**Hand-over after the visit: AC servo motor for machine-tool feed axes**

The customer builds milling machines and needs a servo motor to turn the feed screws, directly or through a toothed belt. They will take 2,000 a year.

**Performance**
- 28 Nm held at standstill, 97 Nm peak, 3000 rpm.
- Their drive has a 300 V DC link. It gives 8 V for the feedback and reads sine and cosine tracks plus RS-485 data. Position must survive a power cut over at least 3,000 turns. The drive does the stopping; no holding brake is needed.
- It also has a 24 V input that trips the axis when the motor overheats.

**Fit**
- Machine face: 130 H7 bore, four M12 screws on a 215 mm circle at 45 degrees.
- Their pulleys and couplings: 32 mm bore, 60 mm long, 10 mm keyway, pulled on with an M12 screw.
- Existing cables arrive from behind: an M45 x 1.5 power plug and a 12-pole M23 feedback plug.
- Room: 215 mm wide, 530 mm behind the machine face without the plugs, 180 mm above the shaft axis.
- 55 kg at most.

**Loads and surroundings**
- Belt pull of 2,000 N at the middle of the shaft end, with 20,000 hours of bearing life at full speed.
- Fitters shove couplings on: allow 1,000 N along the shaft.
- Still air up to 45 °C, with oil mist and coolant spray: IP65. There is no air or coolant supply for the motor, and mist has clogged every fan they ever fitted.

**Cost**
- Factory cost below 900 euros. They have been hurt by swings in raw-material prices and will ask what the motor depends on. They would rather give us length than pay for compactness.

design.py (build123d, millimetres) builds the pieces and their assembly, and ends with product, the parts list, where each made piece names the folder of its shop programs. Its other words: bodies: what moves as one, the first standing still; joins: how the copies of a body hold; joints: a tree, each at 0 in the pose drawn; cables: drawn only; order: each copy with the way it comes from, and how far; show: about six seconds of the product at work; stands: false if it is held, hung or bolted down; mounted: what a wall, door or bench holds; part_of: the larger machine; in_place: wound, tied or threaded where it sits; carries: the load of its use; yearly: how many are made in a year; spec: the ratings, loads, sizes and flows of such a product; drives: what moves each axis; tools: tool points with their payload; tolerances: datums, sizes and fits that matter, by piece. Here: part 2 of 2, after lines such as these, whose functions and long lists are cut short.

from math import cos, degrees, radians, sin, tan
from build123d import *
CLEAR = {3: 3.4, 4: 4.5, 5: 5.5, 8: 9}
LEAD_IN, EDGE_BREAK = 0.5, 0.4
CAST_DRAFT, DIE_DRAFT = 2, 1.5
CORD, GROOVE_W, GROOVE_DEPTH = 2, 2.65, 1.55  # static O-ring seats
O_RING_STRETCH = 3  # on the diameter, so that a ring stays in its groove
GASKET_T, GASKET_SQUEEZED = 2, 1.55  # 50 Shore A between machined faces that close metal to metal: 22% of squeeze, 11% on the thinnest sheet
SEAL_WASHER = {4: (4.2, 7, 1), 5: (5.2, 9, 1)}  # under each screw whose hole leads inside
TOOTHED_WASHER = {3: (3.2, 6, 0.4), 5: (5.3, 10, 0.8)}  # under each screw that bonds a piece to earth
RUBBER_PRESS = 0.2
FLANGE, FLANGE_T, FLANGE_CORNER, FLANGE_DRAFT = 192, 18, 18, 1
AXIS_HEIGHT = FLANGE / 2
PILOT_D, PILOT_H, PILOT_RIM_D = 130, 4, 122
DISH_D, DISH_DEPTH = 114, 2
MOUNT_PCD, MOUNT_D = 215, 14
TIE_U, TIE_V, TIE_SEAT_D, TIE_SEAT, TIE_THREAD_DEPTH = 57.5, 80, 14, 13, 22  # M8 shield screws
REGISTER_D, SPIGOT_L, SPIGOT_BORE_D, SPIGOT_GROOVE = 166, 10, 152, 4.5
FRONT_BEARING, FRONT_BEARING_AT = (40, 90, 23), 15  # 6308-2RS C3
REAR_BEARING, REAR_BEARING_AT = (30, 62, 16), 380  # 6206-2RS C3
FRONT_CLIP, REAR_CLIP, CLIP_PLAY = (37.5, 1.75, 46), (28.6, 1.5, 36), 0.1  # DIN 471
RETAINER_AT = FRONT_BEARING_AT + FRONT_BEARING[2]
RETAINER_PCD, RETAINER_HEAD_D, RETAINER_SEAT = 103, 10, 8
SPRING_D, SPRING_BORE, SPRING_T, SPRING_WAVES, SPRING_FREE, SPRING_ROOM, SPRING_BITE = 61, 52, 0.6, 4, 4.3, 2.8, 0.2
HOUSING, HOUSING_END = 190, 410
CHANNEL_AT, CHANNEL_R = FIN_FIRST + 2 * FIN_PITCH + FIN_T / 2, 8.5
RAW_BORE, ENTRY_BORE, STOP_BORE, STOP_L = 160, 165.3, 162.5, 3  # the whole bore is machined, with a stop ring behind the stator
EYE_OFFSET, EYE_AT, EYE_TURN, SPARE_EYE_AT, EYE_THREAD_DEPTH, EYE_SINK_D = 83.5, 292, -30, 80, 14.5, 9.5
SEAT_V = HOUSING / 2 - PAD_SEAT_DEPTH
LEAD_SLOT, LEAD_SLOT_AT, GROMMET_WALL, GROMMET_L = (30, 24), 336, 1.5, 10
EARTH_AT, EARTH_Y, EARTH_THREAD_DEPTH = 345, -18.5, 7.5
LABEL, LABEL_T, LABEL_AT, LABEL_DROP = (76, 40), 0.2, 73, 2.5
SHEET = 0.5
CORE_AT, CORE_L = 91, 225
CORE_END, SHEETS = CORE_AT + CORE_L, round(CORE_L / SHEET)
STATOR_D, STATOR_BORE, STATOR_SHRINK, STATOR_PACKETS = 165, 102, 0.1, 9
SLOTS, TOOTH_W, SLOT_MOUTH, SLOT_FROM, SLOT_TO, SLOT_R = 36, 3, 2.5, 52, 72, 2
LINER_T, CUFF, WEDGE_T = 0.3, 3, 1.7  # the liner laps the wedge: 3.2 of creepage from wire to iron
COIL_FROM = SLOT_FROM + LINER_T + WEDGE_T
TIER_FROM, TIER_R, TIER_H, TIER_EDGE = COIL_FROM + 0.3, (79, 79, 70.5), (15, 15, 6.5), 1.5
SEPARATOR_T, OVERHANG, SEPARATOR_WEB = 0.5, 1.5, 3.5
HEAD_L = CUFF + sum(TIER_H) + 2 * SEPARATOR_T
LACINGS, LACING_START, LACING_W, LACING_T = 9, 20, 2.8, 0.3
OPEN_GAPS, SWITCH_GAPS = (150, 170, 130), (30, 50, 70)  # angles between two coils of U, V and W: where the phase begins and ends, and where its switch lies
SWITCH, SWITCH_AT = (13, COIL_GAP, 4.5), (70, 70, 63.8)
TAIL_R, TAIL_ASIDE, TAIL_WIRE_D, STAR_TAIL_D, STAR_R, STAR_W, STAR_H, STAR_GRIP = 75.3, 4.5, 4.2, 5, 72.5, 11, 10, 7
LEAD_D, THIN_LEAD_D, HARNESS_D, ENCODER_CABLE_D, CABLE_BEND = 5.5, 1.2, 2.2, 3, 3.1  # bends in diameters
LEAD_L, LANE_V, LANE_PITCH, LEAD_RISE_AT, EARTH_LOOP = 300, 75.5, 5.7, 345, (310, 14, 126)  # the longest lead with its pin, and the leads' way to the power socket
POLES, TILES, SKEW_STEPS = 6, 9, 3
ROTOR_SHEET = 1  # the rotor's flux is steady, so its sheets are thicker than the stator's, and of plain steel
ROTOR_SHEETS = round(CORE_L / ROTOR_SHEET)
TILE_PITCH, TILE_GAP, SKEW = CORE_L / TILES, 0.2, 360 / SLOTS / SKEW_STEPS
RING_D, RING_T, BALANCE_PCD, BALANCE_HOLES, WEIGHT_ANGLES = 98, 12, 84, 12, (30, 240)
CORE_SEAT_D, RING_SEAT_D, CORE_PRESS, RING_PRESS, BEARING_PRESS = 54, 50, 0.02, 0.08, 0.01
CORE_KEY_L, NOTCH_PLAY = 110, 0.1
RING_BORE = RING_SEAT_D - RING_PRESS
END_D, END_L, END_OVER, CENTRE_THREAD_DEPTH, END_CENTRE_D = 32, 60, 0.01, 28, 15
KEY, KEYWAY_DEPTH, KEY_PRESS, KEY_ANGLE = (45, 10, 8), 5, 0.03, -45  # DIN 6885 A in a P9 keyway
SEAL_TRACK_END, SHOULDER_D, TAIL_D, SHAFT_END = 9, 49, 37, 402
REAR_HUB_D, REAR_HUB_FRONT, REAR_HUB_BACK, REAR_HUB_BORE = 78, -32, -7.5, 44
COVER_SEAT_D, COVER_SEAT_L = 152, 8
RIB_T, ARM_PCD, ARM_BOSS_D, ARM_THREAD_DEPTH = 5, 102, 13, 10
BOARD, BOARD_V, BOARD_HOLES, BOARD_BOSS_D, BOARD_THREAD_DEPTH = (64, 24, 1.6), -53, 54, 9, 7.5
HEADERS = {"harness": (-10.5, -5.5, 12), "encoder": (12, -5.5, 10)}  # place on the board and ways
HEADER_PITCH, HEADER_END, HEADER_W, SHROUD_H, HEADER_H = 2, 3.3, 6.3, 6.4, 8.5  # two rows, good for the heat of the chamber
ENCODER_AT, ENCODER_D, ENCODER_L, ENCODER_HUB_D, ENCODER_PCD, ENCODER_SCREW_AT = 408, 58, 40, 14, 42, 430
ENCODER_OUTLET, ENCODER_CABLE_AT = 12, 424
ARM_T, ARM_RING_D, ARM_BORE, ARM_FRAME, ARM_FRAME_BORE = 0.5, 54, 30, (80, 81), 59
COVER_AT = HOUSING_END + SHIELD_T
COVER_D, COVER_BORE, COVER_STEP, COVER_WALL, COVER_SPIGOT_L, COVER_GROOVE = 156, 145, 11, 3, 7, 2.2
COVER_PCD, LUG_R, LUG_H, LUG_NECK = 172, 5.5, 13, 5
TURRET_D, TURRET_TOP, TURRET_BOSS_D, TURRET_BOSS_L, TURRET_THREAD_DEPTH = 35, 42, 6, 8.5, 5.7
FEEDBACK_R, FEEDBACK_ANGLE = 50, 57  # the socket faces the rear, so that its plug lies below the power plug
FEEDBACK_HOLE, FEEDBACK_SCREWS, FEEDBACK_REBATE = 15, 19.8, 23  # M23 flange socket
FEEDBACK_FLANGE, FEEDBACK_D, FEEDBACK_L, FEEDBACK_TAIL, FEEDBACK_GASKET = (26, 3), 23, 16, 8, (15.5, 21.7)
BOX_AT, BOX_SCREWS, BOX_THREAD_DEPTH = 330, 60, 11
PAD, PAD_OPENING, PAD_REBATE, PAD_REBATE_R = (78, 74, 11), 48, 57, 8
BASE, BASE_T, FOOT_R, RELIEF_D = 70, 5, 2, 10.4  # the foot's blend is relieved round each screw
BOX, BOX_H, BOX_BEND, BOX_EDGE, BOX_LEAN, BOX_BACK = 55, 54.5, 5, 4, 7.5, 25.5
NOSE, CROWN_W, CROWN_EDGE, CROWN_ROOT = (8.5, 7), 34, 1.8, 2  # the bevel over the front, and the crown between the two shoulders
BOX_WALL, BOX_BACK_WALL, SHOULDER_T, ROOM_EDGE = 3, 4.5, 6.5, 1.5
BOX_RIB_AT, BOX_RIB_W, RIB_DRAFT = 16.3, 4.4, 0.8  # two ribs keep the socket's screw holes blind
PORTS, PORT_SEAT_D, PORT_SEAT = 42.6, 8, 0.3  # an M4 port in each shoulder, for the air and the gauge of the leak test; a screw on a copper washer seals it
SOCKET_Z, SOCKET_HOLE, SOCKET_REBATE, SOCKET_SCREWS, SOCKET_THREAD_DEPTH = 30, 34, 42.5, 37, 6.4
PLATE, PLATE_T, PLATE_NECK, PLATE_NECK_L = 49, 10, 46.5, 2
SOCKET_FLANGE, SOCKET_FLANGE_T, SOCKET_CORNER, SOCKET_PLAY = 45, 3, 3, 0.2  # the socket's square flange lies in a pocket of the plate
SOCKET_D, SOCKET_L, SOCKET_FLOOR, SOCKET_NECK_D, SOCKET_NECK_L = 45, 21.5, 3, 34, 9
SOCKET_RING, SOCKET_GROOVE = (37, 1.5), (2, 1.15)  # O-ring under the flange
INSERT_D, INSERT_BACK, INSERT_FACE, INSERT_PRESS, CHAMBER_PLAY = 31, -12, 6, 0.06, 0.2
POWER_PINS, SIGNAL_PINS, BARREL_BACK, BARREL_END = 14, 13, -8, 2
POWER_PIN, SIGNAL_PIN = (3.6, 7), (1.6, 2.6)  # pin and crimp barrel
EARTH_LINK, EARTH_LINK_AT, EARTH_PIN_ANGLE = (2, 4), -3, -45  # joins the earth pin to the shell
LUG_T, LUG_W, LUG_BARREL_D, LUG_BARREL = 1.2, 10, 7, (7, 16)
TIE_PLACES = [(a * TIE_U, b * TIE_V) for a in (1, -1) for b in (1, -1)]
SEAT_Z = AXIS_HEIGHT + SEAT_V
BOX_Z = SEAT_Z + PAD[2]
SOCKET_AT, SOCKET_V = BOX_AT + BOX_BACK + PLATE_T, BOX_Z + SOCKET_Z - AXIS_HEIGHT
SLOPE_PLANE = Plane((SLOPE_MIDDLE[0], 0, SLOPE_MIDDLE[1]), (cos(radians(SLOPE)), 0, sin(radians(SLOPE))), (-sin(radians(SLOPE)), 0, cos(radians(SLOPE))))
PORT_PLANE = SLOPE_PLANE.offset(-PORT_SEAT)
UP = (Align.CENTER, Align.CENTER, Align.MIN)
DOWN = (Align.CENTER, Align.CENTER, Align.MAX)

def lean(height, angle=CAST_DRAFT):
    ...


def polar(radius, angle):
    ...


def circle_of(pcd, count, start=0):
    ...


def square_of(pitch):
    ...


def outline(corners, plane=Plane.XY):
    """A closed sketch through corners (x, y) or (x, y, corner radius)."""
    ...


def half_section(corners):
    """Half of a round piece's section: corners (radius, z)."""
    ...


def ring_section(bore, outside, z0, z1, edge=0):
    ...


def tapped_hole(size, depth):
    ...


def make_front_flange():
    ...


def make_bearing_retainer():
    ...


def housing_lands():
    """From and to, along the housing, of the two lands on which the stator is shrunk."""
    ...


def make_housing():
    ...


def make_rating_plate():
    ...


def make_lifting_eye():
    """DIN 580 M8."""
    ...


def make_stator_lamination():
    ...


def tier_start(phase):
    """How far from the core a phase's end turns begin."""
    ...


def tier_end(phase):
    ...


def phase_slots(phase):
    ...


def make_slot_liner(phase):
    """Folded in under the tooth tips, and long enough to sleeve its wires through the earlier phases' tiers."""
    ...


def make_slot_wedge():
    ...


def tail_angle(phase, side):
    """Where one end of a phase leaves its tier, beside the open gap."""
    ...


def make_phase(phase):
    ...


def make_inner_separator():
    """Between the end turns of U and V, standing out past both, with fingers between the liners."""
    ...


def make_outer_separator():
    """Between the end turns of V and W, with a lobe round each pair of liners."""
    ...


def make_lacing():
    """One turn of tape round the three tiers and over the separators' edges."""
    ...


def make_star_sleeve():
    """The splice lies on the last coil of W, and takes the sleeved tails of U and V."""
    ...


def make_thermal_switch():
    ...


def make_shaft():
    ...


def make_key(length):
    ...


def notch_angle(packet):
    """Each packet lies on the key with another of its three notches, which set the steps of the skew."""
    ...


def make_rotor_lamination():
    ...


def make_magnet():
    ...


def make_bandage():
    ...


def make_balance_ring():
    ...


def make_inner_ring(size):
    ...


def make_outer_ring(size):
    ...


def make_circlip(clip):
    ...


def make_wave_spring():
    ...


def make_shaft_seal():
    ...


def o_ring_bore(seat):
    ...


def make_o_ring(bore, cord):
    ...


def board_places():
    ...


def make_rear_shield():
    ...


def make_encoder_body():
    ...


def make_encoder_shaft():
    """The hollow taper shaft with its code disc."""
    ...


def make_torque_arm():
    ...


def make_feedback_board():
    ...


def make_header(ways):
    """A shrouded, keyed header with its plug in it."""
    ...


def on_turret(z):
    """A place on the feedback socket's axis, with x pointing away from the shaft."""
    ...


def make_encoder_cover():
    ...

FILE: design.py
def make_feedback_socket():
    """M23 flange socket with twelve pins."""
    r, tail = FEEDBACK_D / 2, FEEDBACK_HOLE / 2 - 0.3
    with BuildPart() as socket:
        with BuildSketch():
            RectangleRounded(FEEDBACK_FLANGE[0], FEEDBACK_FLANGE[0], 3)
            with Locations(square_of(FEEDBACK_SCREWS)):
                Circle(1.35, mode=Mode.SUBTRACT)
        extrude(amount=FEEDBACK_FLANGE[1])
        revolve(half_section([(0, -FEEDBACK_TAIL), (tail - 1, -FEEDBACK_TAIL), (tail, 1 - FEEDBACK_TAIL), (tail, 1), (r - 1, 1), (r - 1, 7), (r, 8), (r, FEEDBACK_L - LEAD_IN), (r - LEAD_IN, FEEDBACK_L),
                         (r - 2, FEEDBACK_L), (r - 2, 6), (0, 6)]), Axis.Z)
        with Locations([(*p, 6) for p in circle_of(13, 9) + circle_of(5, 3)]):
            Cylinder(0.5, 7, align=UP)
    return socket.part


def make_feedback_gasket():
    with BuildPart() as gasket:
        revolve(ring_section(*FEEDBACK_GASKET, 0, GASKET_T), Axis.Z)
    return gasket.part


# Power connector

def pad_blank(stock=0):
    with BuildPart() as pad:
        with BuildSketch(Plane.XY.offset(-stock)):
            RectangleRounded(*PAD[:2], 4)
        extrude(amount=PAD[2] + 2 * stock, taper=DIE_DRAFT)
        for z, way in ((-stock, 1), (PAD[2] + stock, -1)):
            with BuildSketch(Plane.XY.offset(z)):
                RectangleRounded(PAD_REBATE - stock, PAD_REBATE - stock, PAD_REBATE_R)
            extrude(amount=way * GASKET_SQUEEZED, taper=10 if stock else 0, mode=Mode.SUBTRACT)
    return pad.part


def pad_rooms():
    """The opening for the leads and four pockets that keep the walls even"""
    with BuildPart() as rooms:
        with BuildSketch(Plane.XY.offset(-1)):
            RectangleRounded(PAD_OPENING + 0.1, PAD_OPENING + 0.1, 5)
        extrude(amount=PAD[2] + 2, taper=3)
        for angle, edge in ((0, PAD[0]), (90, PAD[1]), (180, PAD[0]), (270, PAD[1])):
            inner, outer = PAD_REBATE / 2 + 1.5, edge / 2 - 3
            with BuildSketch(Plane.XY.offset(-1)):
                with Locations(polar((inner + outer) / 2, angle)):
                    RectangleRounded(outer - inner, PAD_OPENING, 1.5, rotation=angle)
            extrude(amount=PAD[2] - 2, taper=4)
        fillet(rooms.edges().filter_by_position(Axis.Z, PAD[2] - 3, PAD[2] - 3), 0.7)
    return rooms.part.solids()


def make_connector_pad():
    with BuildPart() as pad:
        add(pad_blank())
        add(pad_rooms(), mode=Mode.SUBTRACT)
        with Locations(square_of(BOX_SCREWS)):
            Hole(CLEAR[5] / 2)
    return pad.part


def make_pad_gasket():
    with BuildPart() as gasket:
        with BuildSketch():
            RectangleRounded(PAD_REBATE - 0.6, PAD_REBATE - 0.6, PAD_REBATE_R)
            RectangleRounded(PAD_OPENING + 1, PAD_OPENING + 1, 5, mode=Mode.SUBTRACT)
        extrude(amount=GASKET_T)
    return gasket.part


def box_bulk(wall, back, edge, bottom):
    """The elbow before its shoulders are cut, or with a wall the room inside it."""
    top, knee, bend = BOX_H - wall, BOX_H - NOSE[1] - wall / 2, BOX_BEND - wall
    foot, brow = (wall - BOX / 2 + lean(z, BOX_LEAN) for z in (bottom, knee))
    side = [(foot, bottom), (brow, knee, bend), (brow + NOSE[0] - wall / 2, top, bend), (back - lean(top, DIE_DRAFT), top, bend), (back, bottom)]
    with BuildPart() as bulk:
        with BuildSketch(Plane.XY.offset(bottom)):
            Rectangle(BASE, BOX - 2 * wall)
        extrude(amount=BOX_H + 1, taper=DIE_DRAFT)
        extrude(half_section(side), BOX, both=True, mode=Mode.INTERSECT)
        fillet([e for e in bulk.edges() if abs(e.center().Y) > CROWN_W / 2 and e.center().Z > bottom + 1], edge)
    return bulk.part


def box_shoulders(crown, depth):
    """What is cut away on both sides of the crown."""
    across = Plane(SLOPE_PLANE.offset(-depth).origin, (0, 1, 0), SLOPE_PLANE.x_dir)
    with BuildPart() as shoulders:
        extrude(outline([(crown / 2, 0, CROWN_ROOT), (BOX, 0), (BOX, BOX / 2), (crown / 2 - lean(BOX / 2), BOX / 2)], across), BOX, both=True)
        mirror(about=Plane.XZ)
    return shoulders.part


def creases(part, above):
    """The edges over a height at which two faces meet at an angle."""
    def sharp(edge):
        a, b = (face.normal_at(edge @ 0.5) for face in part.faces() if edge in face.edges())
        return a.get_angle(b) > 5
    return [edge for edge in part.edges() if (edge @ 0.5).Z > above and sharp(edge)]


def box_blank(stock=0):
    with BuildPart() as box:
        add(box_bulk(0, BOX / 2, BOX_EDGE, 0))
        add(box_shoulders(CROWN_W, 0), mode=Mode.SUBTRACT)
        fillet(creases(box.part, BASE_T), CROWN_EDGE)
        with BuildSketch(Plane.XY.offset(-stock)):
            RectangleRounded(BASE, BASE, 5)
        extrude(amount=BASE_T + stock, taper=CAST_DRAFT)
        rim, foot = sorted(Wire.combine(box.edges().filter_by_position(Axis.Z, BASE_T - 0.01, BASE_T + 0.01)), key=lambda wire: -wire.length)
        fillet(foot.edges(), FOOT_R)
        fillet(box.edges().filter_by(lambda e: rim.distance_to(e @ 0.5) < 0.01), 0.8)
        with Locations([(*p, BASE_T) for p in square_of(BOX_SCREWS)]):
            Cone(RELIEF_D / 2, RELIEF_D / 2 + lean(FOOT_R, 5), FOOT_R, align=UP, mode=Mode.SUBTRACT)
    return box.part


def box_room(stock=0):
    """The room for the leads"""
    with BuildPart() as room:
        add(box_bulk(BOX_WALL, BOX_BACK - BOX_BACK_WALL + 1, ROOM_EDGE, -stock))
        add(box_shoulders(CROWN_W - 2 * BOX_WALL, SHOULDER_T), mode=Mode.SUBTRACT)
        fillet(creases(room.part, BASE_T), 1)
        with BuildSketch(Plane.XY.offset(-stock)):
            with Locations([(BOX_RIB_AT, way * SOCKET_SCREWS / 2) for way in (1, -1)]):
                RectangleRounded(BOX / 2, BOX_RIB_W, 1.5, align=(Align.MIN, Align.CENTER))
        extrude(amount=BOX_H, taper=-RIB_DRAFT, mode=Mode.SUBTRACT)
    return room.part


def port_places():
    return [(0, way * PORTS / 2) for way in (1, -1)]


def make_connector_box():
    back = Plane((BOX_BACK, 0, SOCKET_Z), (0, 1, 0), (1, 0, 0))
    with BuildPart() as box:
        add(box_blank())
        add(box_room(), mode=Mode.SUBTRACT)
        with Locations((BOX_BACK, 0, BASE_T)):
            Box(BASE, BASE, BOX_H, align=(Align.MIN, Align.CENTER, Align.MIN), mode=Mode.SUBTRACT)
        with Locations(back):
            Cylinder(SOCKET_REBATE / 2, GASKET_SQUEEZED, align=DOWN, mode=Mode.SUBTRACT)
            Cylinder(SOCKET_HOLE / 2, BOX_BACK - BOX_RIB_AT + 2, align=DOWN, mode=Mode.SUBTRACT)
            with Locations(square_of(SOCKET_SCREWS)):
                add(tapped_hole(3, SOCKET_THREAD_DEPTH), mode=Mode.SUBTRACT)
        with Locations(PORT_PLANE):
            with Locations(port_places()):
                Cylinder(PORT_SEAT_D / 2, BOX / 2, align=UP, mode=Mode.SUBTRACT)
                Cylinder(4 / 2, SHOULDER_T + 1.5, align=DOWN, mode=Mode.SUBTRACT)
        with Locations(square_of(BOX_SCREWS)):
            Hole(CLEAR[5] / 2)
    return box.part


def plate_blank(stock=0):
    pocket = SOCKET_FLANGE + SOCKET_PLAY - stock
    with BuildPart() as plate:
        with BuildSketch(Plane.XY.offset(PLATE_NECK_L)):
            RectangleRounded(PLATE, PLATE, 5)
        extrude(amount=PLATE_T - PLATE_NECK_L, taper=DIE_DRAFT)
        fillet(plate.edges().group_by(Axis.Z)[-1], 0.8)
        with BuildSketch(Plane.XY.offset(PLATE_NECK_L)):
            RectangleRounded(PLATE_NECK, PLATE_NECK, 4)
        extrude(amount=-PLATE_NECK_L - stock, taper=5)
        with BuildSketch(Plane.XY.offset(PLATE_T)):
            RectangleRounded(pocket, pocket, SOCKET_CORNER)
        extrude(amount=stock - SOCKET_FLANGE_T, taper=6 if stock else 0, mode=Mode.SUBTRACT)
    return plate.part


def make_socket_plate():
    with BuildPart() as plate:
        add(plate_blank())
        Hole((SOCKET_NECK_D + SOCKET_PLAY) / 2)
        with Locations(square_of(SOCKET_SCREWS)):
            Hole(CLEAR[3] / 2)
    return plate.part


def make_socket_gasket():
    with BuildPart() as gasket:
        revolve(ring_section(SOCKET_HOLE + 0.6, SOCKET_REBATE - 0.6, 0, GASKET_T), Axis.Z)
    return gasket.part


def make_socket_shell():
    """Keyed, with an M45 x 1.5 thread for the plug; the four screws of its flange clock and hold it."""
    r, neck, bore, groove = SOCKET_D / 2, SOCKET_NECK_D / 2, INSERT_D / 2, sum(SOCKET_RING)
    with BuildPart() as shell:
        with BuildSketch():
            RectangleRounded(SOCKET_FLANGE, SOCKET_FLANGE, SOCKET_CORNER)
            Circle(bore, mode=Mode.SUBTRACT)
            with Locations(square_of(SOCKET_SCREWS)):
                Circle(CLEAR[3] / 2, mode=Mode.SUBTRACT)
        extrude(amount=-SOCKET_FLANGE_T)
        revolve(half_section([(bore, -SOCKET_NECK_L), (neck - LEAD_IN, -SOCKET_NECK_L), (neck, LEAD_IN - SOCKET_NECK_L), (neck, 0), (r - 1, 0), (r - 1, 2), (r, 3), (r, SOCKET_L - 1), (r - 1, SOCKET_L),
                              (r - 3, SOCKET_L), (r - 3, SOCKET_FLOOR), (bore, SOCKET_FLOOR)]), Axis.Z)
        revolve(ring_section(groove - SOCKET_GROOVE[0], groove + SOCKET_GROOVE[0], -SOCKET_FLANGE_T, SOCKET_GROOVE[1] - SOCKET_FLANGE_T), Axis.Z, mode=Mode.SUBTRACT)
        with Locations((0, r - 3.5, SOCKET_FLOOR)):
            Box(3, 3, SOCKET_L - SOCKET_FLOOR - 2, align=UP)
    return shell.part


def signal_places():
    return [(0, 0), *circle_of(2 * SIGNAL_PINS, 4)]


def earth_pin():
    return POWER_PINS / 2, -POWER_PINS / 2


def link_blank():
    """From the middle of the earth pin outward."""
    with BuildPart() as blank:
        with Locations(Location((*earth_pin(), EARTH_LINK_AT), (0, 0, EARTH_PIN_ANGLE))):
            Box(INSERT_D / 2, *EARTH_LINK, align=(Align.MIN, Align.CENTER, Align.CENTER))
    return blank.part


def make_earth_link():
    with BuildPart() as link:
        add(link_blank())
        Cylinder(INSERT_D / 2, SOCKET_L, mode=Mode.INTERSECT)
        with Locations(earth_pin()):
            Hole(POWER_PIN[1] / 2, SOCKET_L)
    return link.part


def make_socket_insert():
    with BuildPart() as insert:
        revolve(half_section([(0, INSERT_BACK), ((INSERT_D + INSERT_PRESS) / 2, INSERT_BACK), ((INSERT_D + INSERT_PRESS) / 2, INSERT_FACE), (0, INSERT_FACE)]), Axis.Z)
        for places, (pin, barrel) in ((square_of(POWER_PINS), POWER_PIN), (signal_places(), SIGNAL_PIN)):
            with Locations([(*p, BARREL_END) for p in places]):
                Hole((pin - INSERT_PRESS) / 2)
                Cylinder((barrel + CHAMBER_PLAY) / 2, BARREL_END - INSERT_BACK, align=DOWN, mode=Mode.SUBTRACT)
        add(link_blank(), mode=Mode.SUBTRACT)
    return insert.part


def make_pin(d, barrel):
    with BuildPart() as pin:
        revolve(half_section([(0, BARREL_BACK), (barrel / 2, BARREL_BACK), (barrel / 2, BARREL_END), (d / 2, BARREL_END), (d / 2, SOCKET_L - 3, 0.4 * d), (0, SOCKET_L - 3)]), Axis.Z)
    return pin.part


def make_lead_grommet():
    with BuildPart() as grommet:
        for more, high in ((RUBBER_PRESS, -GROMMET_L), (2 * GROMMET_WALL, GROMMET_WALL)):
            with BuildSketch():
                SlotOverall(LEAD_SLOT[0] + more, LEAD_SLOT[1] + more)
            extrude(amount=high)
        with BuildSketch():
            SlotOverall(LEAD_SLOT[0] - 2 * GROMMET_WALL, LEAD_SLOT[1] - 2 * GROMMET_WALL)
        extrude(amount=GROMMET_L, both=True, mode=Mode.SUBTRACT)
    return grommet.part


def make_earth_lug():
    with BuildPart() as lug:
        with BuildSketch():
            Circle(LUG_W / 2)
            Rectangle(LUG_BARREL[0] + 2, LUG_BARREL_D - 1, align=(Align.MAX, Align.CENTER))
            Circle(2.65, mode=Mode.SUBTRACT)
        extrude(amount=LUG_T)
        with Locations(Location((-LUG_BARREL[0], 0, LUG_BARREL_D / 2 + 0.1), (0, -90, 0))):
            Cylinder(LUG_BARREL_D / 2, LUG_BARREL[1] - LUG_BARREL[0], align=UP)
    return lug.part


# Screws and washers

def make_washer(bore, outside, t, teeth=0):
    with BuildPart() as washer:
        revolve(ring_section(bore, outside, 0, t), Axis.Z)
        if teeth:
            with PolarLocations(outside / 2, teeth):
                Box(outside / 5, outside / 8, 4 * t, mode=Mode.SUBTRACT)
    return washer.part


def shank(d, length):
    return [(0, -length), (0.38 * d, -length), (d / 2, 0.12 * d - length), (d / 2, 0)]


def make_cap_screw(d, length):
    head, key = {2.5: (4.5, 2), 3: (5.5, 2.5), 4: (7, 3), 5: (8.5, 4), 8: (13, 6)}[d]
    with BuildPart() as screw:
        revolve(half_section([*shank(d, length), (head / 2, 0), (head / 2, 0.9 * d), (head / 2 - 0.1 * d, d), (0, d)]), Axis.Z)
        with BuildSketch(Plane.XY.offset(d)):
            RegularPolygon(key / 2, 6, major_radius=False)
        extrude(amount=-0.55 * d, mode=Mode.SUBTRACT)
    return screw.part


def make_pan_screw(d, length):
    head, high = {3: (5.6, 2.4), 5: (9.5, 3.7)}[d]
    with BuildPart() as screw:
        revolve(half_section([*shank(d, length), (head / 2, 0), (head / 2, high, 0.55 * high), (0, high)]), Axis.Z)
        with BuildSketch(Plane.XY.offset(high)):
            Rectangle(head / 2, d / 5)
            Rectangle(d / 5, head / 2)
        extrude(amount=-0.6 * high, mode=Mode.SUBTRACT)
    return screw.part


def make_button_screw(d, length):
    head, high, key = {4: (7.6, 2.2, 2.5)}[d]
    with BuildPart() as screw:
        revolve(half_section([*shank(d, length), (head / 2, 0), (head / 2, 0.4 * high, 0.6), (key / 2 + 0.6, high, 1.5), (0, high)]), Axis.Z)
        with BuildSketch(Plane.XY.offset(high)):
            RegularPolygon(key / 2, 6, major_radius=False)
        extrude(amount=-0.6 * high, mode=Mode.SUBTRACT)
    return screw.part


def make_set_screw(d, length):
    with BuildPart() as screw:
        revolve(half_section([*shank(d, length), (0, 0)]), Axis.Z)
        with BuildSketch():
            RegularPolygon(d / 4, 6, major_radius=False)
        extrude(amount=-d / 2, mode=Mode.SUBTRACT)
    return screw.part


# Places in the product

def at(station, u=0, v=0, turn=0):
    """A piece whose Z points to the rear; u is to the far side and v upward from the shaft's axis."""
    return Location(Plane((station, u, AXIS_HEIGHT + v), (0, 1, 0), (1, 0, 0))) * Rot(0, 0, turn)


def facing_front(station, u=0, v=0, turn=0):
    return at(station, u, v, turn) * Rot(180, 0, 0)


def skew(station):
    """The rotor's three packets are a third of a slot apart."""
    return KEY_ANGLE - notch_angle(int((station - CORE_AT) * SKEW_STEPS / CORE_L + 1e-6))


def switch_station(phase):
    return CORE_END + tier_start(phase) + TIER_H[phase] / 2


def washer_t(size):
    return SEAL_WASHER[size][2]


if __name__ == "__main__":
    tiles = [CORE_AT + k * TILE_PITCH + TILE_GAP / 2 for k in range(TILES)]
    slots = [a for phase in range(3) for a in phase_slots(phase)]
    box = Pos(BOX_AT, 0, BOX_Z)
    port = box * Location(PORT_PLANE)
    board_at = HOUSING_END + REAR_HUB_BACK
    feedback = at(COVER_AT) * on_turret(TURRET_TOP)
    squeeze = (GASKET_T - GASKET_SQUEEZED) / 2
    groove = SPIGOT_GROOVE + GROOVE_W / 2
    stator_lamination, rotor_lamination, magnet = make_stator_lamination(), make_rotor_lamination(), make_magnet()
    liners, wedge, lacing, switch = [make_slot_liner(phase) for phase in range(3)], make_slot_wedge(), make_lacing(), make_thermal_switch()
    inner_separator, outer_separator = make_inner_separator(), make_outer_separator()
    seal_washer = {size: make_washer(*sizes) for size, sizes in SEAL_WASHER.items()}
    toothed_washer = {size: make_washer(*sizes, 2 * size) for size, sizes in TOOTHED_WASHER.items()}
    balance_ring, shield_ring, pad_gasket = make_balance_ring(), make_o_ring(o_ring_bore(REGISTER_D), CORD), make_pad_gasket()
    shield_screw, retainer_screw, cover_screw = make_cap_screw(8, 25), make_cap_screw(5, 40), make_cap_screw(5, 20)
    short_screw, plate_screw, port_screw = make_cap_screw(4, 10), make_cap_screw(3, 16), make_button_screw(4, 8)
    small_screw, feedback_screw, box_screw = make_pan_screw(3, 8), make_cap_screw(2.5, 8), make_pan_screw(5, 25)
    ring_screw, arm_washer, weight = make_cap_screw(3, 6), make_washer(4.3, 9, 0.8), make_set_screw(5, 8)
    power_pin, signal_pin = make_pin(*POWER_PIN), make_pin(*SIGNAL_PIN)
    assembly = Compound(children=[
        at(FLANGE_T) * make_housing(),  # Housing-1
        at(0) * make_front_flange(),  # Front flange-1
        at(HOUSING_END) * make_rear_shield(),  # Rear shield-1
        *[facing_front(TIE_SEAT, *p) * shield_screw for p in TIE_PLACES],  # Shield screw
        *[at(COVER_AT, *p) * shield_screw for p in TIE_PLACES],  # Shield screw
        *[at(s) * shield_ring for s in (FLANGE_T + groove, HOUSING_END - groove)],  # Shield O-ring
        Location((LABEL_AT, -HOUSING / 2, AXIS_HEIGHT - LABEL_DROP), (90, 0, 0)) * make_rating_plate(),  # Rating plate-1
        Location((EYE_AT, EYE_OFFSET, AXIS_HEIGHT + CHANNEL_AT), (0, 0, EYE_TURN)) * make_lifting_eye(),  # Lifting eye-1
        *[at(CORE_AT + k * SHEET) * stator_lamination for k in range(SHEETS)],  # Stator lamination
        *[at(CORE_AT, turn=a) * liners[0] for a in phase_slots(0)],  # Slot liner
        *[at(CORE_AT, turn=a) * liners[1] for a in phase_slots(1)],  # Middle slot liner
        *[at(CORE_AT, turn=a) * liners[2] for a in phase_slots(2)],  # Long slot liner
        *[at(CORE_AT - CUFF, *polar(COIL_FROM - WEDGE_T / 2, a), a) * wedge for a in slots],  # Slot wedge
        at(CORE_AT) * make_phase(0),  # Phase U winding-1
        at(CORE_AT) * make_phase(1),  # Phase V winding-1
        at(CORE_AT) * make_phase(2),  # Phase W winding-1
        *[at(s) * inner_separator for s in (CORE_AT - tier_start(1), CORE_END + tier_start(1) - SEPARATOR_T)],  # Inner separator
        *[at(s) * outer_separator for s in (CORE_AT - tier_start(2), CORE_END + tier_start(2) - SEPARATOR_T)],  # Outer separator
        *[place(s, turn=LACING_START + 360 * k / LACINGS) * lacing for place, s in ((facing_front, CORE_AT), (at, CORE_END)) for k in range(LACINGS)],  # Lacing
        at(CORE_END) * make_star_sleeve(),  # Star point-1
        *[at(switch_station(phase), *polar(SWITCH_AT[phase], a), a) * switch for phase, a in enumerate(SWITCH_GAPS)],  # Thermal switch
        at(0, turn=KEY_ANGLE) * make_shaft(),  # Shaft-1
        at(-END_L / 2, *polar(END_D / 2 - KEYWAY_DEPTH, KEY_ANGLE), KEY_ANGLE) * make_key(KEY[0]),  # Key-1
        at(CORE_AT + CORE_L / 2, *polar(CORE_SEAT_D / 2 - KEYWAY_DEPTH, KEY_ANGLE), KEY_ANGLE) * make_key(CORE_KEY_L),  # Core key-1
        *[at(s, turn=skew(s)) * rotor_lamination for s in (CORE_AT + k * ROTOR_SHEET for k in range(ROTOR_SHEETS))],  # Rotor lamination
        *[at(s, turn=skew(s) + 360 * k / POLES) * magnet for s in tiles for k in range(POLES)],  # Magnet
        at(CORE_AT) * make_bandage(),  # Bandage-1
        *[at(s) * balance_ring for s in (CORE_AT - RING_T, CORE_END)],  # Balance ring
        facing_front(CORE_AT - RING_T + 1, *polar(BALANCE_PCD / 2, WEIGHT_ANGLES[0])) * weight,  # Balance weight-1
        at(CORE_END + RING_T - 1, *polar(BALANCE_PCD / 2, WEIGHT_ANGLES[1])) * weight,  # Balance weight-2
        at(FRONT_BEARING_AT) * make_inner_ring(FRONT_BEARING),  # Front bearing inner ring-1
        at(FRONT_BEARING_AT) * make_outer_ring(FRONT_BEARING),  # Front bearing outer ring-1
        at(FRONT_BEARING_AT - FRONT_CLIP[1]) * make_circlip(FRONT_CLIP),  # Front circlip-1
        at(RETAINER_AT) * make_bearing_retainer(),  # Bearing retainer-1
        *[facing_front(RETAINER_SEAT, *p) * seal_washer[5] for p in circle_of(RETAINER_PCD, 3)],  # Retainer washer
        *[facing_front(RETAINER_SEAT - washer_t(5), *p) * retainer_screw for p in circle_of(RETAINER_PCD, 3)],  # Retainer screw
        at(DISH_DEPTH) * make_shaft_seal(),  # Shaft seal-1
        at(REAR_BEARING_AT) * make_inner_ring(REAR_BEARING),  # Rear bearing inner ring-1
        at(REAR_BEARING_AT) * make_outer_ring(REAR_BEARING),  # Rear bearing outer ring-1
        at(REAR_BEARING_AT + REAR_BEARING[2]) * make_circlip(REAR_CLIP),  # Rear circlip-1
        at(REAR_BEARING_AT + REAR_BEARING[2] - SPRING_BITE / 2) * make_wave_spring(),  # Wave spring-1
        at(ENCODER_AT) * make_encoder_body(),  # Encoder body-1
        at(ENCODER_AT) * make_encoder_shaft(),  # Encoder shaft-1
        at(ENCODER_SCREW_AT) * make_cap_screw(5, 50),  # Encoder screw-1

        at(ENCODER_AT - ARM_T) * make_torque_arm(),  # Torque arm-1
        *[facing_front(ENCODER_AT - ARM_T, *p) * ring_screw for p in circle_of(ENCODER_PCD, 4, 45)],  # Arm ring screw
        *[at(ENCODER_AT, *p) * arm_washer for p in circle_of(ARM_PCD, 2)],  # Arm washer
        *[at(ENCODER_AT + 0.8, *p) * short_screw for p in circle_of(ARM_PCD, 2)],  # Arm wing screw
        at(board_at, 0, BOARD_V) * make_feedback_board(),  # Feedback board-1
        at(board_at + BOARD[2], HEADERS["harness"][0], BOARD_V + HEADERS["harness"][1]) * make_header(HEADERS["harness"][2]),  # Harness connector-1
        at(board_at + BOARD[2], HEADERS["encoder"][0], BOARD_V + HEADERS["encoder"][1]) * make_header(HEADERS["encoder"][2]),  # Encoder connector-1
        *[at(board_at + BOARD[2], *p) * small_screw for p in board_places()],  # Board screw
        at(COVER_AT) * make_encoder_cover(),  # Encoder cover-1
        at(COVER_AT - COVER_GROOVE - GROOVE_W / 2) * make_o_ring(o_ring_bore(COVER_SEAT_D), CORD),  # Cover O-ring-1
        *[at(COVER_AT + LUG_H, *p) * cover_screw for p in circle_of(COVER_PCD, 4, 45)],  # Cover screw
        feedback * Pos(0, 0, squeeze - GASKET_T) * make_feedback_gasket(),  # Feedback gasket-1
        feedback * make_feedback_socket(),  # Feedback socket-1
        *[feedback * Pos(*p, FEEDBACK_FLANGE[1]) * feedback_screw for p in square_of(FEEDBACK_SCREWS)],  # Feedback screw
        Pos(LEAD_SLOT_AT, 0, SEAT_Z) * make_lead_grommet(),  # Lead grommet-1
        Pos(EARTH_AT, EARTH_Y, SEAT_Z) * toothed_washer[5],  # Toothed washer-1
        Pos(EARTH_AT, EARTH_Y, SEAT_Z + TOOTHED_WASHER[5][2]) * make_earth_lug(),  # Earth lug-1
        Pos(EARTH_AT, EARTH_Y, SEAT_Z + TOOTHED_WASHER[5][2] + LUG_T) * make_cap_screw(5, 8),  # Earth screw-1
        Pos(BOX_AT, 0, SEAT_Z) * make_connector_pad(),  # Connector pad-1
        *[Pos(BOX_AT, 0, z - squeeze) * pad_gasket for z in (SEAT_Z, BOX_Z - GASKET_SQUEEZED)],  # Pad gasket
        box * make_connector_box(),  # Connector box-1
        *[box * Pos(*p, BASE_T) * toothed_washer[5] for p in square_of(BOX_SCREWS)],  # Box washer
        *[box * Pos(*p, BASE_T + TOOTHED_WASHER[5][2]) * box_screw for p in square_of(BOX_SCREWS)],  # Box screw
        *[port * Pos(p) * seal_washer[4] for p in port_places()],  # Port washer
        *[port * Pos(*p, washer_t(4)) * port_screw for p in port_places()],  # Port screw
        at(BOX_AT + BOX_BACK - GASKET_SQUEEZED - squeeze, 0, SOCKET_V) * make_socket_gasket(),  # Socket gasket-1
        at(BOX_AT + BOX_BACK, 0, SOCKET_V) * make_socket_plate(),  # Socket plate-1
        *[at(SOCKET_AT, u, SOCKET_V + v) * toothed_washer[3] for u, v in square_of(SOCKET_SCREWS)],  # Plate washer
        *[at(SOCKET_AT + TOOTHED_WASHER[3][2], u, SOCKET_V + v) * plate_screw for u, v in square_of(SOCKET_SCREWS)],  # Plate screw
        at(SOCKET_AT - SOCKET_FLANGE_T + SOCKET_GROOVE[1] / 2, 0, SOCKET_V) * make_o_ring(*SOCKET_RING),  # Socket O-ring-1
        at(SOCKET_AT, 0, SOCKET_V) * make_socket_shell(),  # Power socket shell-1
        at(SOCKET_AT, 0, SOCKET_V) * make_socket_insert(),  # Power socket insert-1
        at(SOCKET_AT, 0, SOCKET_V) * make_earth_link(),  # Socket earth link-1
        *[at(SOCKET_AT, u, SOCKET_V + v) * power_pin for u, v in square_of(POWER_PINS)],  # Power pin
        *[at(SOCKET_AT, u, SOCKET_V + v) * signal_pin for u, v in signal_places()],  # Signal pin
    ])


# The product

BLACK = "#1b191f paint"
FRONT, REAR, ABOVE = [-1, 0, 0], [1, 0, 0], [0, 0, 1]
OFF_SLOPE = list(SLOPE_PLANE.z_dir)
PHASES = [f"Phase {name} winding-1" for name in "UVW"]
ENCODER = "optical multiturn encoder 58, sine-cosine, RS-485 clock and data pairs, motor data memory, 4096 turns, taper shaft, 5 V"
POWER_SOCKET = "power flange socket M45, 4 x 60 A and 5 signal pins, removable crimp contacts, 630 V, IP65"
WINDING = "enamelled copper wire 1.12 class F, nine in hand, wound to 42 turns, 44 A"
MOTOR_GRADE = "C3 clearance, high-temperature polyurea grease"
LINERS = ["Slot liner", "Middle slot liner", "Long slot liner"]


def copies(name, count, first=1):
    return [f"{name}-{k}" for k in range(first, first + count)]


def put(names, way, travel):
    return {"put": [names] if isinstance(names, str) else names, "from": way, "travel": travel}


def thread(male, d, pitch, start, end):
    return {"male": male, "d": d, "pitch": pitch, "from": list(start), "to": list(end)}


def made(name, material, finish, **more):
    return {name: {"folder": name.lower().replace(" ", "_"), "material": material, "finish": finish, **more}}


def bought(name, what, **more):
    return {name: {"bought": what, **more}}


def lead(d, finish, *corners):
    """A cable along corners (station, u, v), each rounded to its bending radius."""
    points, radius = [Vector(s, u, AXIS_HEIGHT + v) for s, u, v in corners], CABLE_BEND * d
    ways = [(b - a).normalized() for a, b in zip(points, points[1:])]
    through = [(points[0], ways[0])]
    for corner, a, b in zip(points[1:], ways, ways[1:]):
        half = radians(a.get_angle(b)) / 2
        if half > radians(15):
            through += [(corner - a * radius * tan(half), a), (corner + (b - a).normalized() * radius * (1 / cos(half) - 1), (a + b).normalized()), (corner + b * radius * tan(half), b)]
        else:
            through += [(corner - a * radius * tan(half), a), (corner + b * radius * tan(half), b)]
    through.append((points[-1], ways[-1]))
    return {"d": d, "finish": finish, "through": [["frame", [round(c, 2) for c in p], [round(c, 3) for c in way]] for p, way in through]}


def pin_end(pin):
    return SOCKET_AT + BARREL_BACK, pin[0], SOCKET_V + pin[1]


def phase_lead(finish, phase, side, r, lane, turn_at, loop_at, pin):
    """Out of the rear head, back along the top recess, up through the grommet, and in a loop to its pin; the loop lets the socket be drawn out."""
    start, end = polar(r, tail_angle(phase, side)), pin_end(pin)
    middle = [(turn_at, *polar(TAIL_R + 2, (tail_angle(phase, side) + 90) / 2))] if phase == 1 else []
    return lead(LEAD_D, finish, (CORE_END + tier_end(phase), *start), (turn_at, *start), *middle, (turn_at, lane, LANE_V), (LEAD_RISE_AT, lane, LANE_V),
                (loop_at, lane, end[2]), (end[0] - 8, *end[1:]), end)


def earth_lead(finish):
    """From the lug forward, and in a loop in front of the phase leads to its pin."""
    v, end = SEAT_V + TOOTHED_WASHER[5][2] + LUG_BARREL_D / 2, pin_end(earth_pin())
    return lead(LEAD_D, finish, (EARTH_AT - LUG_BARREL[1], EARTH_Y, v), (EARTH_LOOP[0], EARTH_Y, v), EARTH_LOOP, (BOX_AT + 2, *EARTH_LOOP[1:]), (end[0] - 9, *end[1:]), end)


def switch_end(phase, way):
    return switch_station(phase) + SWITCH[2] / 2, *polar(SWITCH_AT[phase] + 4.8 + way * 0.8, SWITCH_GAPS[phase])


def switch_link(finish, phase):
    """From one phase's switch over the head to the next."""
    a, b, station = switch_end(phase, -1), switch_end(phase + 1, 1), CORE_END + HEAD_L + 5
    return lead(THIN_LEAD_D, finish, a, (station, *a[1:]), (station, *b[1:]), b)


def switch_lead(finish, start, station, lane, loop_at, pin):
    """From an end of the three switches, over the phase leads, to a signal pin."""
    end, v = pin_end(pin), ENTRY_BORE / 2 - 2
    return lead(THIN_LEAD_D, finish, start, (station, *start[1:]), (station, *polar(v, 80)), (station, lane, v), (LEAD_RISE_AT + 2, lane, v), (LEAD_SLOT_AT + 2, lane, SEAT_V + 6),
                (loop_at, lane, end[2] - 8), (loop_at, *end[1:]), end)


def header_top(name, aside=0):
    return HOUSING_END + REAR_HUB_BACK + BOARD[2] + HEADER_H, HEADERS[name][0] + aside, BOARD_V + HEADERS[name][1]


def harness_half(finish, aside):
    """Six cores from the feedback socket round the encoder to the board, with slack to plug in before the cover is shut."""
    r, station, end = FEEDBACK_R + aside, COVER_AT + 2, header_top("harness", -2 * aside)
    return lead(HARNESS_D, finish, (COVER_AT + TURRET_TOP - FEEDBACK_TAIL, *polar(r, FEEDBACK_ANGLE)), (station, *polar(r, FEEDBACK_ANGLE)),
                *[(station, *polar(r + 10, angle)) for angle in range(90, 240, 35)], (station + aside, *end[1:]), end)


def packets(name, sheets, count):
    """Steps that stack the sheets of a core into its packets."""
    size = len(sheets) // count
    return [{"group": f"{name} {k + 1}", "steps": [{"put": [sheets[k * size]]}, *[put(sheet, REAR, 2) for sheet in sheets[k * size + 1:(k + 1) * size]]]} for k in range(count)]


def wind(phase):
    """Steps that draw a phase into its liners and close its slots."""
    return [{"put": [PHASES[phase]], "in_place": "wound"}, put(copies("Slot wedge", SLOTS // 3, 1 + phase * SLOTS // 3), REAR, CORE_L + HEAD_L + 5)]


stator_sheets, rotor_sheets = copies("Stator lamination", SHEETS), copies("Rotor lamination", ROTOR_SHEETS)
magnets = copies("Magnet", POLES * TILES)
liners = [name for kind in LINERS for name in copies(kind, SLOTS // 3)]
socket_body = ["Power socket shell-1", "Power socket insert-1", "Socket earth link-1"]
contacts = [*copies("Power pin", 4), *copies("Signal pin", 5)]
pins = square_of(POWER_PINS)
winding = dict(finish="copper", material="copper", grams=2150)
paper = dict(finish="#e9e2c8 plastic", material="aramid paper")

product = {
    "name": "AC servo motor, 192 flange, 28 Nm, 3000 rpm",
    "yearly": 2000,
    "pieces": {
        **made("Housing", "aluminium 6063-T6", BLACK),
        **made("Front flange", "aluminium A356", BLACK),  # the mounting face and the pilot are masked and stay bare
        **made("Rear shield", "aluminium A356", BLACK),
        **made("Encoder cover", "aluminium A380", BLACK),
        **made("Connector pad", "aluminium A380", BLACK),
        **made("Connector box", "aluminium A380", BLACK),
        **made("Socket plate", "aluminium A380", BLACK),
        **made("Shaft", "steel C45", "steel"),
        **made("Bearing retainer", "free-cutting steel 11SMnPb30", "blackened steel"),
        **made("Balance ring", "brass C360", "brass"),
        **made("Stator lamination", "electrical steel M400-50A", "steel"),
        **made("Rotor lamination", "steel DC01", "steel"),
        **made("Slot wedge", "PPS-GF40", "#8a6a3a plastic"),  # good for 200 C
        **made("Inner separator", "fabric", "#e9e2c8 plastic"),  # varnished glass cloth, class F
        **made("Outer separator", "fabric", "#e9e2c8 plastic"),  # varnished glass cloth, class F
        **made("Torque arm", "stainless spring steel 301", "stainless steel", flexible=True),
        **made("Feedback board", "FR4", "green plastic"),
        **made("Rating plate", "PET", "#58585c plastic"),
        **made("Pad gasket", "rubber NBR", "black rubber"),
        **made("Socket gasket", "rubber NBR", "black rubber"),
        **made("Feedback gasket", "rubber NBR", "black rubber"),
        **bought("Phase U winding", WINDING, **winding),
        **bought("Phase V winding", WINDING, **winding),
        **bought("Phase W winding", WINDING, **winding),
        **bought("Slot liner", "aramid paper slot liner 0.3, creased, 231 long", grams=3.2, **paper),
        **bought("Middle slot liner", "aramid paper slot liner 0.3, creased, 262 long", grams=3.6, **paper),
        **bought("Long slot liner", "aramid paper slot liner 0.3, creased, 293 long", grams=4, **paper),
        **bought("Lacing", "glass lacing tape 3 x 0.3", finish="white plastic", material="glass fibre cord", grams=0.2),
        **bought("Star point", "copper splice sleeve 3 x 10 mm2 in class F glass sleeving", finish="#e9e2c8 plastic", material="copper", grams=14),
        **bought("Thermal switch", "winding thermal switch 140 C, normally closed, 24 V 1 A", finish="blue plastic", grams=1),
        **bought("Magnet", "La-Co ferrite arc magnet, Br 0.43 T, HcJ 400 kA/m, 83 x 99.6 x 24.8, 54 degrees", finish="#3a3a3e plastic", material="ferrite", grams=44),
        **bought("Bandage", "resin-impregnated glass banding tape 20 x 0.25, two opposed layers", finish="#c9cf9a plastic", material="glass fibre", grams=65),
        **bought("Front bearing inner ring", f"ball bearing 6308-2RS 40 x 90 x 23, {MOTOR_GRADE}", finish="steel", material="bearing steel 100Cr6", grams=170),
        **bought("Front bearing outer ring", f"ball bearing 6308-2RS 40 x 90 x 23, {MOTOR_GRADE}", finish="steel", material="bearing steel 100Cr6", grams=470),
        **bought("Rear bearing inner ring", f"ball bearing 6206-2RS 30 x 62 x 16, {MOTOR_GRADE}", finish="steel", material="bearing steel 100Cr6", grams=55),
        **bought("Rear bearing outer ring", f"ball bearing 6206-2RS 30 x 62 x 16, {MOTOR_GRADE}", finish="steel", material="bearing steel 100Cr6", grams=145),
        **bought("Front circlip", "circlip DIN 471 40 x 1.75", finish="blackened steel", material="spring steel", flexible=True),
        **bought("Rear circlip", "circlip DIN 471 30 x 1.5", finish="blackened steel", material="spring steel", flexible=True),
        **bought("Wave spring", f"bearing preload wave washer 61 x 52 x 0.6, free height {SPRING_FREE}, 200 N at {SPRING_ROOM}", finish="blackened steel", material="spring steel", flexible=True),
        **bought("Shaft seal", "radial shaft seal DIN 3760 AS 35 x 50 x 7", finish="black rubber", material="rubber FKM", grams=14),
        **bought("Shield O-ring", f"O-ring {o_ring_bore(REGISTER_D) - O_RING_STRETCH} x {CORD}, drawn stretched", finish="black rubber", material="rubber NBR"),
        **bought("Cover O-ring", f"O-ring {o_ring_bore(COVER_SEAT_D) - O_RING_STRETCH} x {CORD}, drawn stretched", finish="black rubber", material="rubber NBR"),
        **bought("Socket O-ring", f"ORING {SOCKET_RING[0]}x{SOCKET_RING[1]}", material="rubber NBR"),
        **bought("Retainer washer", "copper sealing washer DIN 7603 A 5 x 9 x 1", finish="copper", material="copper"),
        **bought("Port washer", "copper sealing washer 4 x 7 x 1", finish=BLACK, material="copper"),
        **bought("Plate washer", "toothed lock washer DIN 6797 A 3.2", finish="zinc steel", material="spring steel"),
        **bought("Box washer", "toothed lock washer DIN 6797 A 5.3", finish=BLACK, material="spring steel"),
        **bought("Lead grommet", "oval cable grommet 30 x 24", finish="black rubber", material="silicone"),
        **bought("Key", "parallel key DIN 6885 A 10 x 8 x 45", finish="steel", material="steel C45"),
        **bought("Core key", f"parallel key DIN 6885 A 10 x 8 x {CORE_KEY_L}", finish="steel", material="steel C45"),
        **bought("Lifting eye", "lifting eye bolt DIN 580 M8, 140 kg", finish=BLACK, material="mild steel S235", threads=[thread(True, 8, 1.25, (0, 0, 0), (0, 0, -13))]),
        **bought("Encoder body", ENCODER, finish="aluminium", grams=230, threads=[thread(False, 3, 0.5, (*p, 0), (*p, 8)) for p in circle_of(ENCODER_PCD, 4, 45)]),
        **bought("Encoder shaft", ENCODER, finish="stainless steel", grams=45),
        **bought("Harness connector", "Minitek 2 mm shrouded header and plug, 12 ways in two rows, 2 A, 125 C", finish="black plastic", grams=1.2),
        **bought("Encoder connector", "Minitek 2 mm shrouded header and plug, 10 ways in two rows, 2 A, 125 C", finish="black plastic", grams=1),
        **bought("Feedback socket", "flange socket M23, 12 pins, 7 A, IP65", finish="#b9b28e paint", material="brass C360", grams=45),
        **bought("Power socket shell", POWER_SOCKET, finish="#b9b28e paint", material="brass C360"),
        **bought("Socket earth link", POWER_SOCKET, finish="silver", material="phosphor bronze"),
        **bought("Power socket insert", POWER_SOCKET, finish="black plastic", material="PBT-GF30 V0"),
        **bought("Power pin", POWER_SOCKET, finish="silver", material="brass C360"),
        **bought("Signal pin", POWER_SOCKET, finish="gold", material="brass C360"),
        **bought("Earth lug", "ring terminal M5, 10 mm2", finish="copper", material="copper"),
        **bought("Toothed washer", "toothed lock washer DIN 6797 A 5.3", finish="zinc steel", material="spring steel"),
        # Screws without a toothed washer are set with thread-locking compound; on the balance weights it is the only hold
        **bought("Earth screw", "ISO4762 M5x8"),
        **bought("Shield screw", "ISO4762 M8x25", finish=BLACK),
        **bought("Retainer screw", "ISO4762 M5x40", finish="blackened steel"),
        **bought("Balance weight", "ISO4026 M5x8"),
        **bought("Encoder screw", "ISO4762 M5x50"),
        **bought("Arm ring screw", "ISO4762 M3x6"),
        **bought("Arm wing screw", "ISO4762 M4x10"),
        **bought("Arm washer", "ISO7089 M4"),
        **bought("Board screw", "ISO7045 M3x8"),
        **bought("Cover screw", "ISO4762 M5x20", finish=BLACK),
        **bought("Feedback screw", "ISO4762 M2.5x8"),
        **bought("Box screw", "ISO7045 M5x25", finish=BLACK),
        **bought("Port screw", "ISO7380 M4x8", finish=BLACK),
        **bought("Plate screw", "ISO4762 M3x16", finish=BLACK),
    },
    "bodies": {
        "frame": ["Housing-1"],
        "rotor": ["Shaft-1", "Key-1", "Core key-1", *rotor_sheets, *magnets, "Bandage-1", *copies("Balance ring", 2), *copies("Balance weight", 2), "Front bearing inner ring-1", "Rear bearing inner ring-1",
                  "Front circlip-1", "Rear circlip-1", "Encoder shaft-1", "Encoder screw-1"],
    },
    "joins": [
        *[[a, b, "weld"] for a, b in zip(stator_sheets[1:], stator_sheets)],  # laser seams along the six notches
        *[[stator_sheets[round((FLANGE_T + (a + b) / 2 - CORE_AT) / SHEET)], "Housing-1", "press"] for a, b in housing_lands()],  # every sheet on the two lands is shrunk in
        *[[sheet, "Housing-1", "glue"] for sheet in stator_sheets[2 * SHEETS // TILES:-2 * SHEETS // TILES:SHEETS // TILES]],  # every sheet between them is bonded, one in fifty is listed
        *[[name, PHASES[3 * k // SLOTS], "glue"] for names in (liners, copies("Slot wedge", SLOTS)) for k, name in enumerate(names)],  # impregnating resin
        *[[liner, stator_sheets[SHEETS // 2], "glue"] for liner in liners],  # the resin bonds them to every sheet
        *[[name, PHASES[1], "glue"] for name in [*copies("Inner separator", 2), *copies("Outer separator", 2)]],
        *[[name, phase, "glue"] for name, phase in zip(copies("Thermal switch", 3), PHASES)],
        *[[name, PHASES[2], "tie"] for name in copies("Lacing", 2 * LACINGS)],
        *[["Star point-1", phase, "solder"] for phase in PHASES],  # brazed with a torch
        *[[a, b, "glue"] for k, (a, b) in enumerate(zip(rotor_sheets[1:], rotor_sheets), 1) if k % (ROTOR_SHEETS // SKEW_STEPS)],  # baked into packets by their bonding varnish
        *[[sheet, "Shaft-1", "press"] for sheet in rotor_sheets[::ROTOR_SHEETS // TILES]],  # every sheet is shrunk on, one in 25 is listed
        *[[name, "Shaft-1", "press"] for name in [*copies("Balance ring", 2), "Key-1", "Core key-1", "Front bearing inner ring-1", "Rear bearing inner ring-1"]],
        *[[name, rotor_sheets[int((k // POLES + 0.5) * ROTOR_SHEETS / TILES)], "glue"] for k, name in enumerate(magnets)],  # to every sheet under them
        *[["Bandage-1", name, "glue"] for name in magnets],
        *[[name, "Power socket insert-1", "press"] for name in ["Power socket shell-1", *contacts]],  # the socket's own clips hold them
        ["Shaft seal-1", "Front flange-1", "press"],
        ["Lead grommet-1", "Housing-1", "press"],
        ["Rating plate-1", "Housing-1", "glue"],
        ["Harness connector-1", "Feedback board-1", "solder"],
        ["Encoder connector-1", "Feedback board-1", "solder"],
    ],
    "joints": [{"name": "shaft", "type": "hinge", "on": "frame", "moves": "rotor", "at": [0, 0, AXIS_HEIGHT], "axis": REAR}],
    # 42 turns on 3.15 mWb give 0.80 Nm/A cold and 0.64 with the magnets at 120 C: 44 A at standstill torque, and 152 A at the peak,
    # which sets 330 kA/m against the magnets. At 3000 rpm the cold motor makes 145 V between lines.
    "drives": [{"joint": "shaft", "by": [PHASES[0], "Magnet-1"], "rated": 28, "peak": 97, "speed": 18000, "brake": False}],
    "tools": [{"on": "Shaft-1", "at": [-END_L / 2, 0, AXIS_HEIGHT], "payload_kg": 10}],  # a pulley or coupling on the shaft end
    # Power: the drive's inverter, DC link 300 V, 44 A and 152 A peak -> power pins U, V, W -> 10 mm2 FEP leads -> the three phases -> star point.
    # Earth: fourth power pin -> 10 mm2 lead -> lug on the housing's bare milled seat, and -> earth link -> socket shell and cable screen.
    #   Housing, pad, box, plate and shell close on bare milled faces, and the box and socket screws have toothed washers.
    # Overheating: the drive's 24 V input, 10 mA -> two signal pins -> three switches in series, one buried in each phase. Two more pins are kept for a brake.
    # Feedback: the drive's 8 V, 0.2 A -> feedback socket -> harness -> board (5 V regulator, surge diodes) -> encoder cable -> encoder.
    #   Sine, cosine, clock and data each run as a pair; the motor data lie in the encoder and are read over the RS-485 data pair.
    # Fuses, current limits and the stop button belong to the drive, which brakes the motor and then cuts its current.
    "cables": [
        phase_lead("red plastic", 0, -1, TAIL_R, 0, 380, 305, pins[1]),
        phase_lead("blue plastic", 1, 1, TAIL_R, LANE_PITCH, 386, 305, pins[0]),
        phase_lead("black plastic", 2, -1, TIER_R[2] - 5, -LANE_PITCH, 374, 313, pins[2]),
        earth_lead("#9bbf30 plastic"),
        switch_lead("white plastic", switch_end(0, 1), 366, 1, 328, (0, 0)),
        switch_link("white plastic", 0),
        switch_link("white plastic", 1),
        switch_lead("white plastic", switch_end(2, -1), 363, 3, 334, (0, -SIGNAL_PINS)),
        harness_half("red plastic", 1.4),
        harness_half("grey plastic", -1.4),
        lead(ENCODER_CABLE_D, "grey plastic", (ENCODER_AT + ENCODER_OUTLET, 0, -ENCODER_D / 2 - 4), (ENCODER_AT + ENCODER_OUTLET, 0, -39), (ENCODER_CABLE_AT, *header_top("encoder")[1:]), header_top("encoder")),
    ],
    "order": [
        *packets("stator packet", stator_sheets, STATOR_PACKETS),
        {"group": "stator", "steps": [
            {"put": ["@stator packet 1"]},
            *[put(f"@stator packet {k + 1}", REAR, 2) for k in range(1, STATOR_PACKETS)],
            put(liners, REAR, CORE_L + HEAD_L),
            *wind(0),
            put("Inner separator-1", FRONT, 20), put("Inner separator-2", REAR, 20),
            *wind(1),
            put("Outer separator-1", FRONT, 5), put("Outer separator-2", REAR, 5),
            *wind(2),
            *[put(name, [0, *polar(1, a)], 20) for name, a in zip(copies("Thermal switch", 3), SWITCH_GAPS)],
            put("Star point-1", REAR, HEAD_L),
            {"put": copies("Lacing", 2 * LACINGS), "in_place": "tied"},
        ]},
        {"group": "flange", "steps": [{"put": ["Front flange-1"]}, put("Shield O-ring-1", REAR, 25)]},
        *packets("rotor packet", rotor_sheets, SKEW_STEPS),
        {"group": "rotor", "steps": [
            {"put": ["Shaft-1"]},
            put("Balance ring-1", FRONT, END_L + CORE_AT + 2),
            put("Core key-1", [0, *polar(1, KEY_ANGLE)], 10),
            *[put(f"@rotor packet {k + 1}", REAR, SHAFT_END - CORE_AT + 2) for k in range(SKEW_STEPS)],
            put("Balance ring-2", REAR, SHAFT_END - CORE_END + 2),
            *[put(name, [0, *polar(1, skew(CORE_AT + k // POLES * TILE_PITCH) + 360 * k / POLES)], 15) for k, name in enumerate(magnets)],
            {"put": ["Bandage-1"], "in_place": "wound"},
            put("Balance weight-1", FRONT, 12), put("Balance weight-2", REAR, 12),
            put(["Rear bearing inner ring-1", "Rear bearing outer ring-1"], REAR, 25),
            put("Rear circlip-1", REAR, 10),
            put("Bearing retainer-1", FRONT, END_L + 50),
            put(["Front bearing inner ring-1", "Front bearing outer ring-1"], FRONT, END_L + 40),
            put("Front circlip-1", FRONT, END_L + 20),
            put("@flange", FRONT, END_L + 45),
            put(copies("Retainer washer", 3), FRONT, 15), put(copies("Retainer screw", 3), FRONT, 55),
        ]},
        {"group": "shield", "steps": [{"put": ["Rear shield-1"]}, put("Shield O-ring-2", FRONT, 30), put("Wave spring-1", FRONT, 25)]},
        # The pins are crimped to their leads on the bench. The leads are drawn out through the back of the box, and the pins click into the insert there
        {"group": "socket", "steps": [{"put": socket_body}, put("Socket O-ring-1", FRONT, 12), put("Socket plate-1", FRONT, 14), put(contacts, FRONT, 32)]},
        {"group": "encoder", "steps": [{"put": ["Encoder body-1", "Encoder shaft-1"]}, put("Torque arm-1", FRONT, 32), put(copies("Arm ring screw", 4), FRONT, 20)]},
        {"group": "board", "steps": [{"put": ["Feedback board-1"]}, put(["Harness connector-1", "Encoder connector-1"], REAR, 5)]},
        {"group": "cover", "steps": [
            {"put": ["Encoder cover-1"]},
            put("Cover O-ring-1", FRONT, 8),
            put("Feedback gasket-1", REAR, 5),
            put("Feedback socket-1", REAR, 12),
            put(copies("Feedback screw", 4), REAR, 25),
        ]},
        {"put": ["Housing-1"]},
        put("@stator", FRONT, CORE_END + HEAD_L + LEAD_L),  # into the heated housing, wet with epoxy, up to its stop ring; the leads lie straight ahead of it
        put("@rotor", FRONT, SHAFT_END),
        put(copies("Shield screw", 4), FRONT, 45),
        put("@shield", REAR, 35),
        put(copies("Shield screw", 4, 5), REAR, 30),
        put("Shaft seal-1", FRONT, END_L + 12),
        put("Lead grommet-1", ABOVE, 15),
        put("Toothed washer-1", ABOVE, 5), put("Earth lug-1", ABOVE, 5), put("Earth screw-1", ABOVE, 22),
        put("Pad gasket-1", ABOVE, 15), put("Connector pad-1", ABOVE, 15), put("Pad gasket-2", ABOVE, 5),
        put("Connector box-1", ABOVE, 10),
        put(copies("Box washer", 4), ABOVE, 60), put(copies("Box screw", 4), ABOVE, 80),
        put("Socket gasket-1", REAR, 12),
        put("@socket", REAR, 15),
        put(copies("Plate washer", 4), REAR, 30), put(copies("Plate screw", 4), REAR, 40),
        put("@encoder", REAR, 30),
        put("Encoder screw-1", REAR, 70),  # draws the encoder's taper tight in the shaft
        put(copies("Arm washer", 2), REAR, 30), put(copies("Arm wing screw", 2), REAR, 40),
        put("@board", REAR, 45),
        put(copies("Board screw", 2), REAR, 50),
        put("@cover", REAR, 40),
        put(copies("Cover screw", 4), REAR, 50),
        put(copies("Port washer", 2), OFF_SLOPE, 20), put(copies("Port screw", 2), OFF_SLOPE, 30),  # after the leak test
        put("Key-1", [0, *polar(1, KEY_ANGLE)], 10),
        put("Rating plate-1", [0, -1, 0], 5),
        put("Lifting eye-1", ABOVE, 50),
    ],
    "show": [{"move": {"shaft": 90}, "seconds": 1}, {"move": {"shaft": -180}, "seconds": 1.5}, {"move": {"shaft": 1080}, "seconds": 3.5, "steady": True}],
    "carries": [{"on": ["Shaft-1"], "newtons": 2000}],  # belt pull on the shaft end
    "tolerances": {
        "Shaft": {"features": [
            {"at": [0, (END_D + END_OVER) / 2, -END_L / 2], "size": "js6"},  # 32 k6
            {"at": [0, (FRONT_BEARING[0] + BEARING_PRESS) / 2, FRONT_BEARING_AT + FRONT_BEARING[2] / 2], "size": [-0.008, 0.003]},  # 40 k5
            {"at": [0, (REAR_BEARING[0] + BEARING_PRESS) / 2, REAR_BEARING_AT + REAR_BEARING[2] / 2], "size": [-0.008, 0.001]},  # 30 k5
        ]},
        "Front flange": {"features": [
            {"at": [0, PILOT_D / 2, -PILOT_H / 2], "size": [-0.011, 0.014]},  # 130 j6
            {"at": [0, FRONT_BEARING[1] / 2, FRONT_BEARING_AT + FRONT_BEARING[2] / 2], "size": "H7"},
        ]},
        "Balance ring": {"features": [{"at": [0, RING_BORE / 2, RING_T / 2], "size": [-0.02, 0]}]},  # the brass stays tight on the hot shaft
    },
    "stands": False,
    "mounted": ["Front flange-1"],
    "part_of": "machine-tool feed axis",
    "spec": {"grams": 48000, "size": [537, FLANGE, 257], "volts": 300, "ip": 65, "mates": [["Front flange-1", f"PCD {MOUNT_PCD}"]], "loads": [{"joint": "shaft", "newton_metres": 97}]},
}
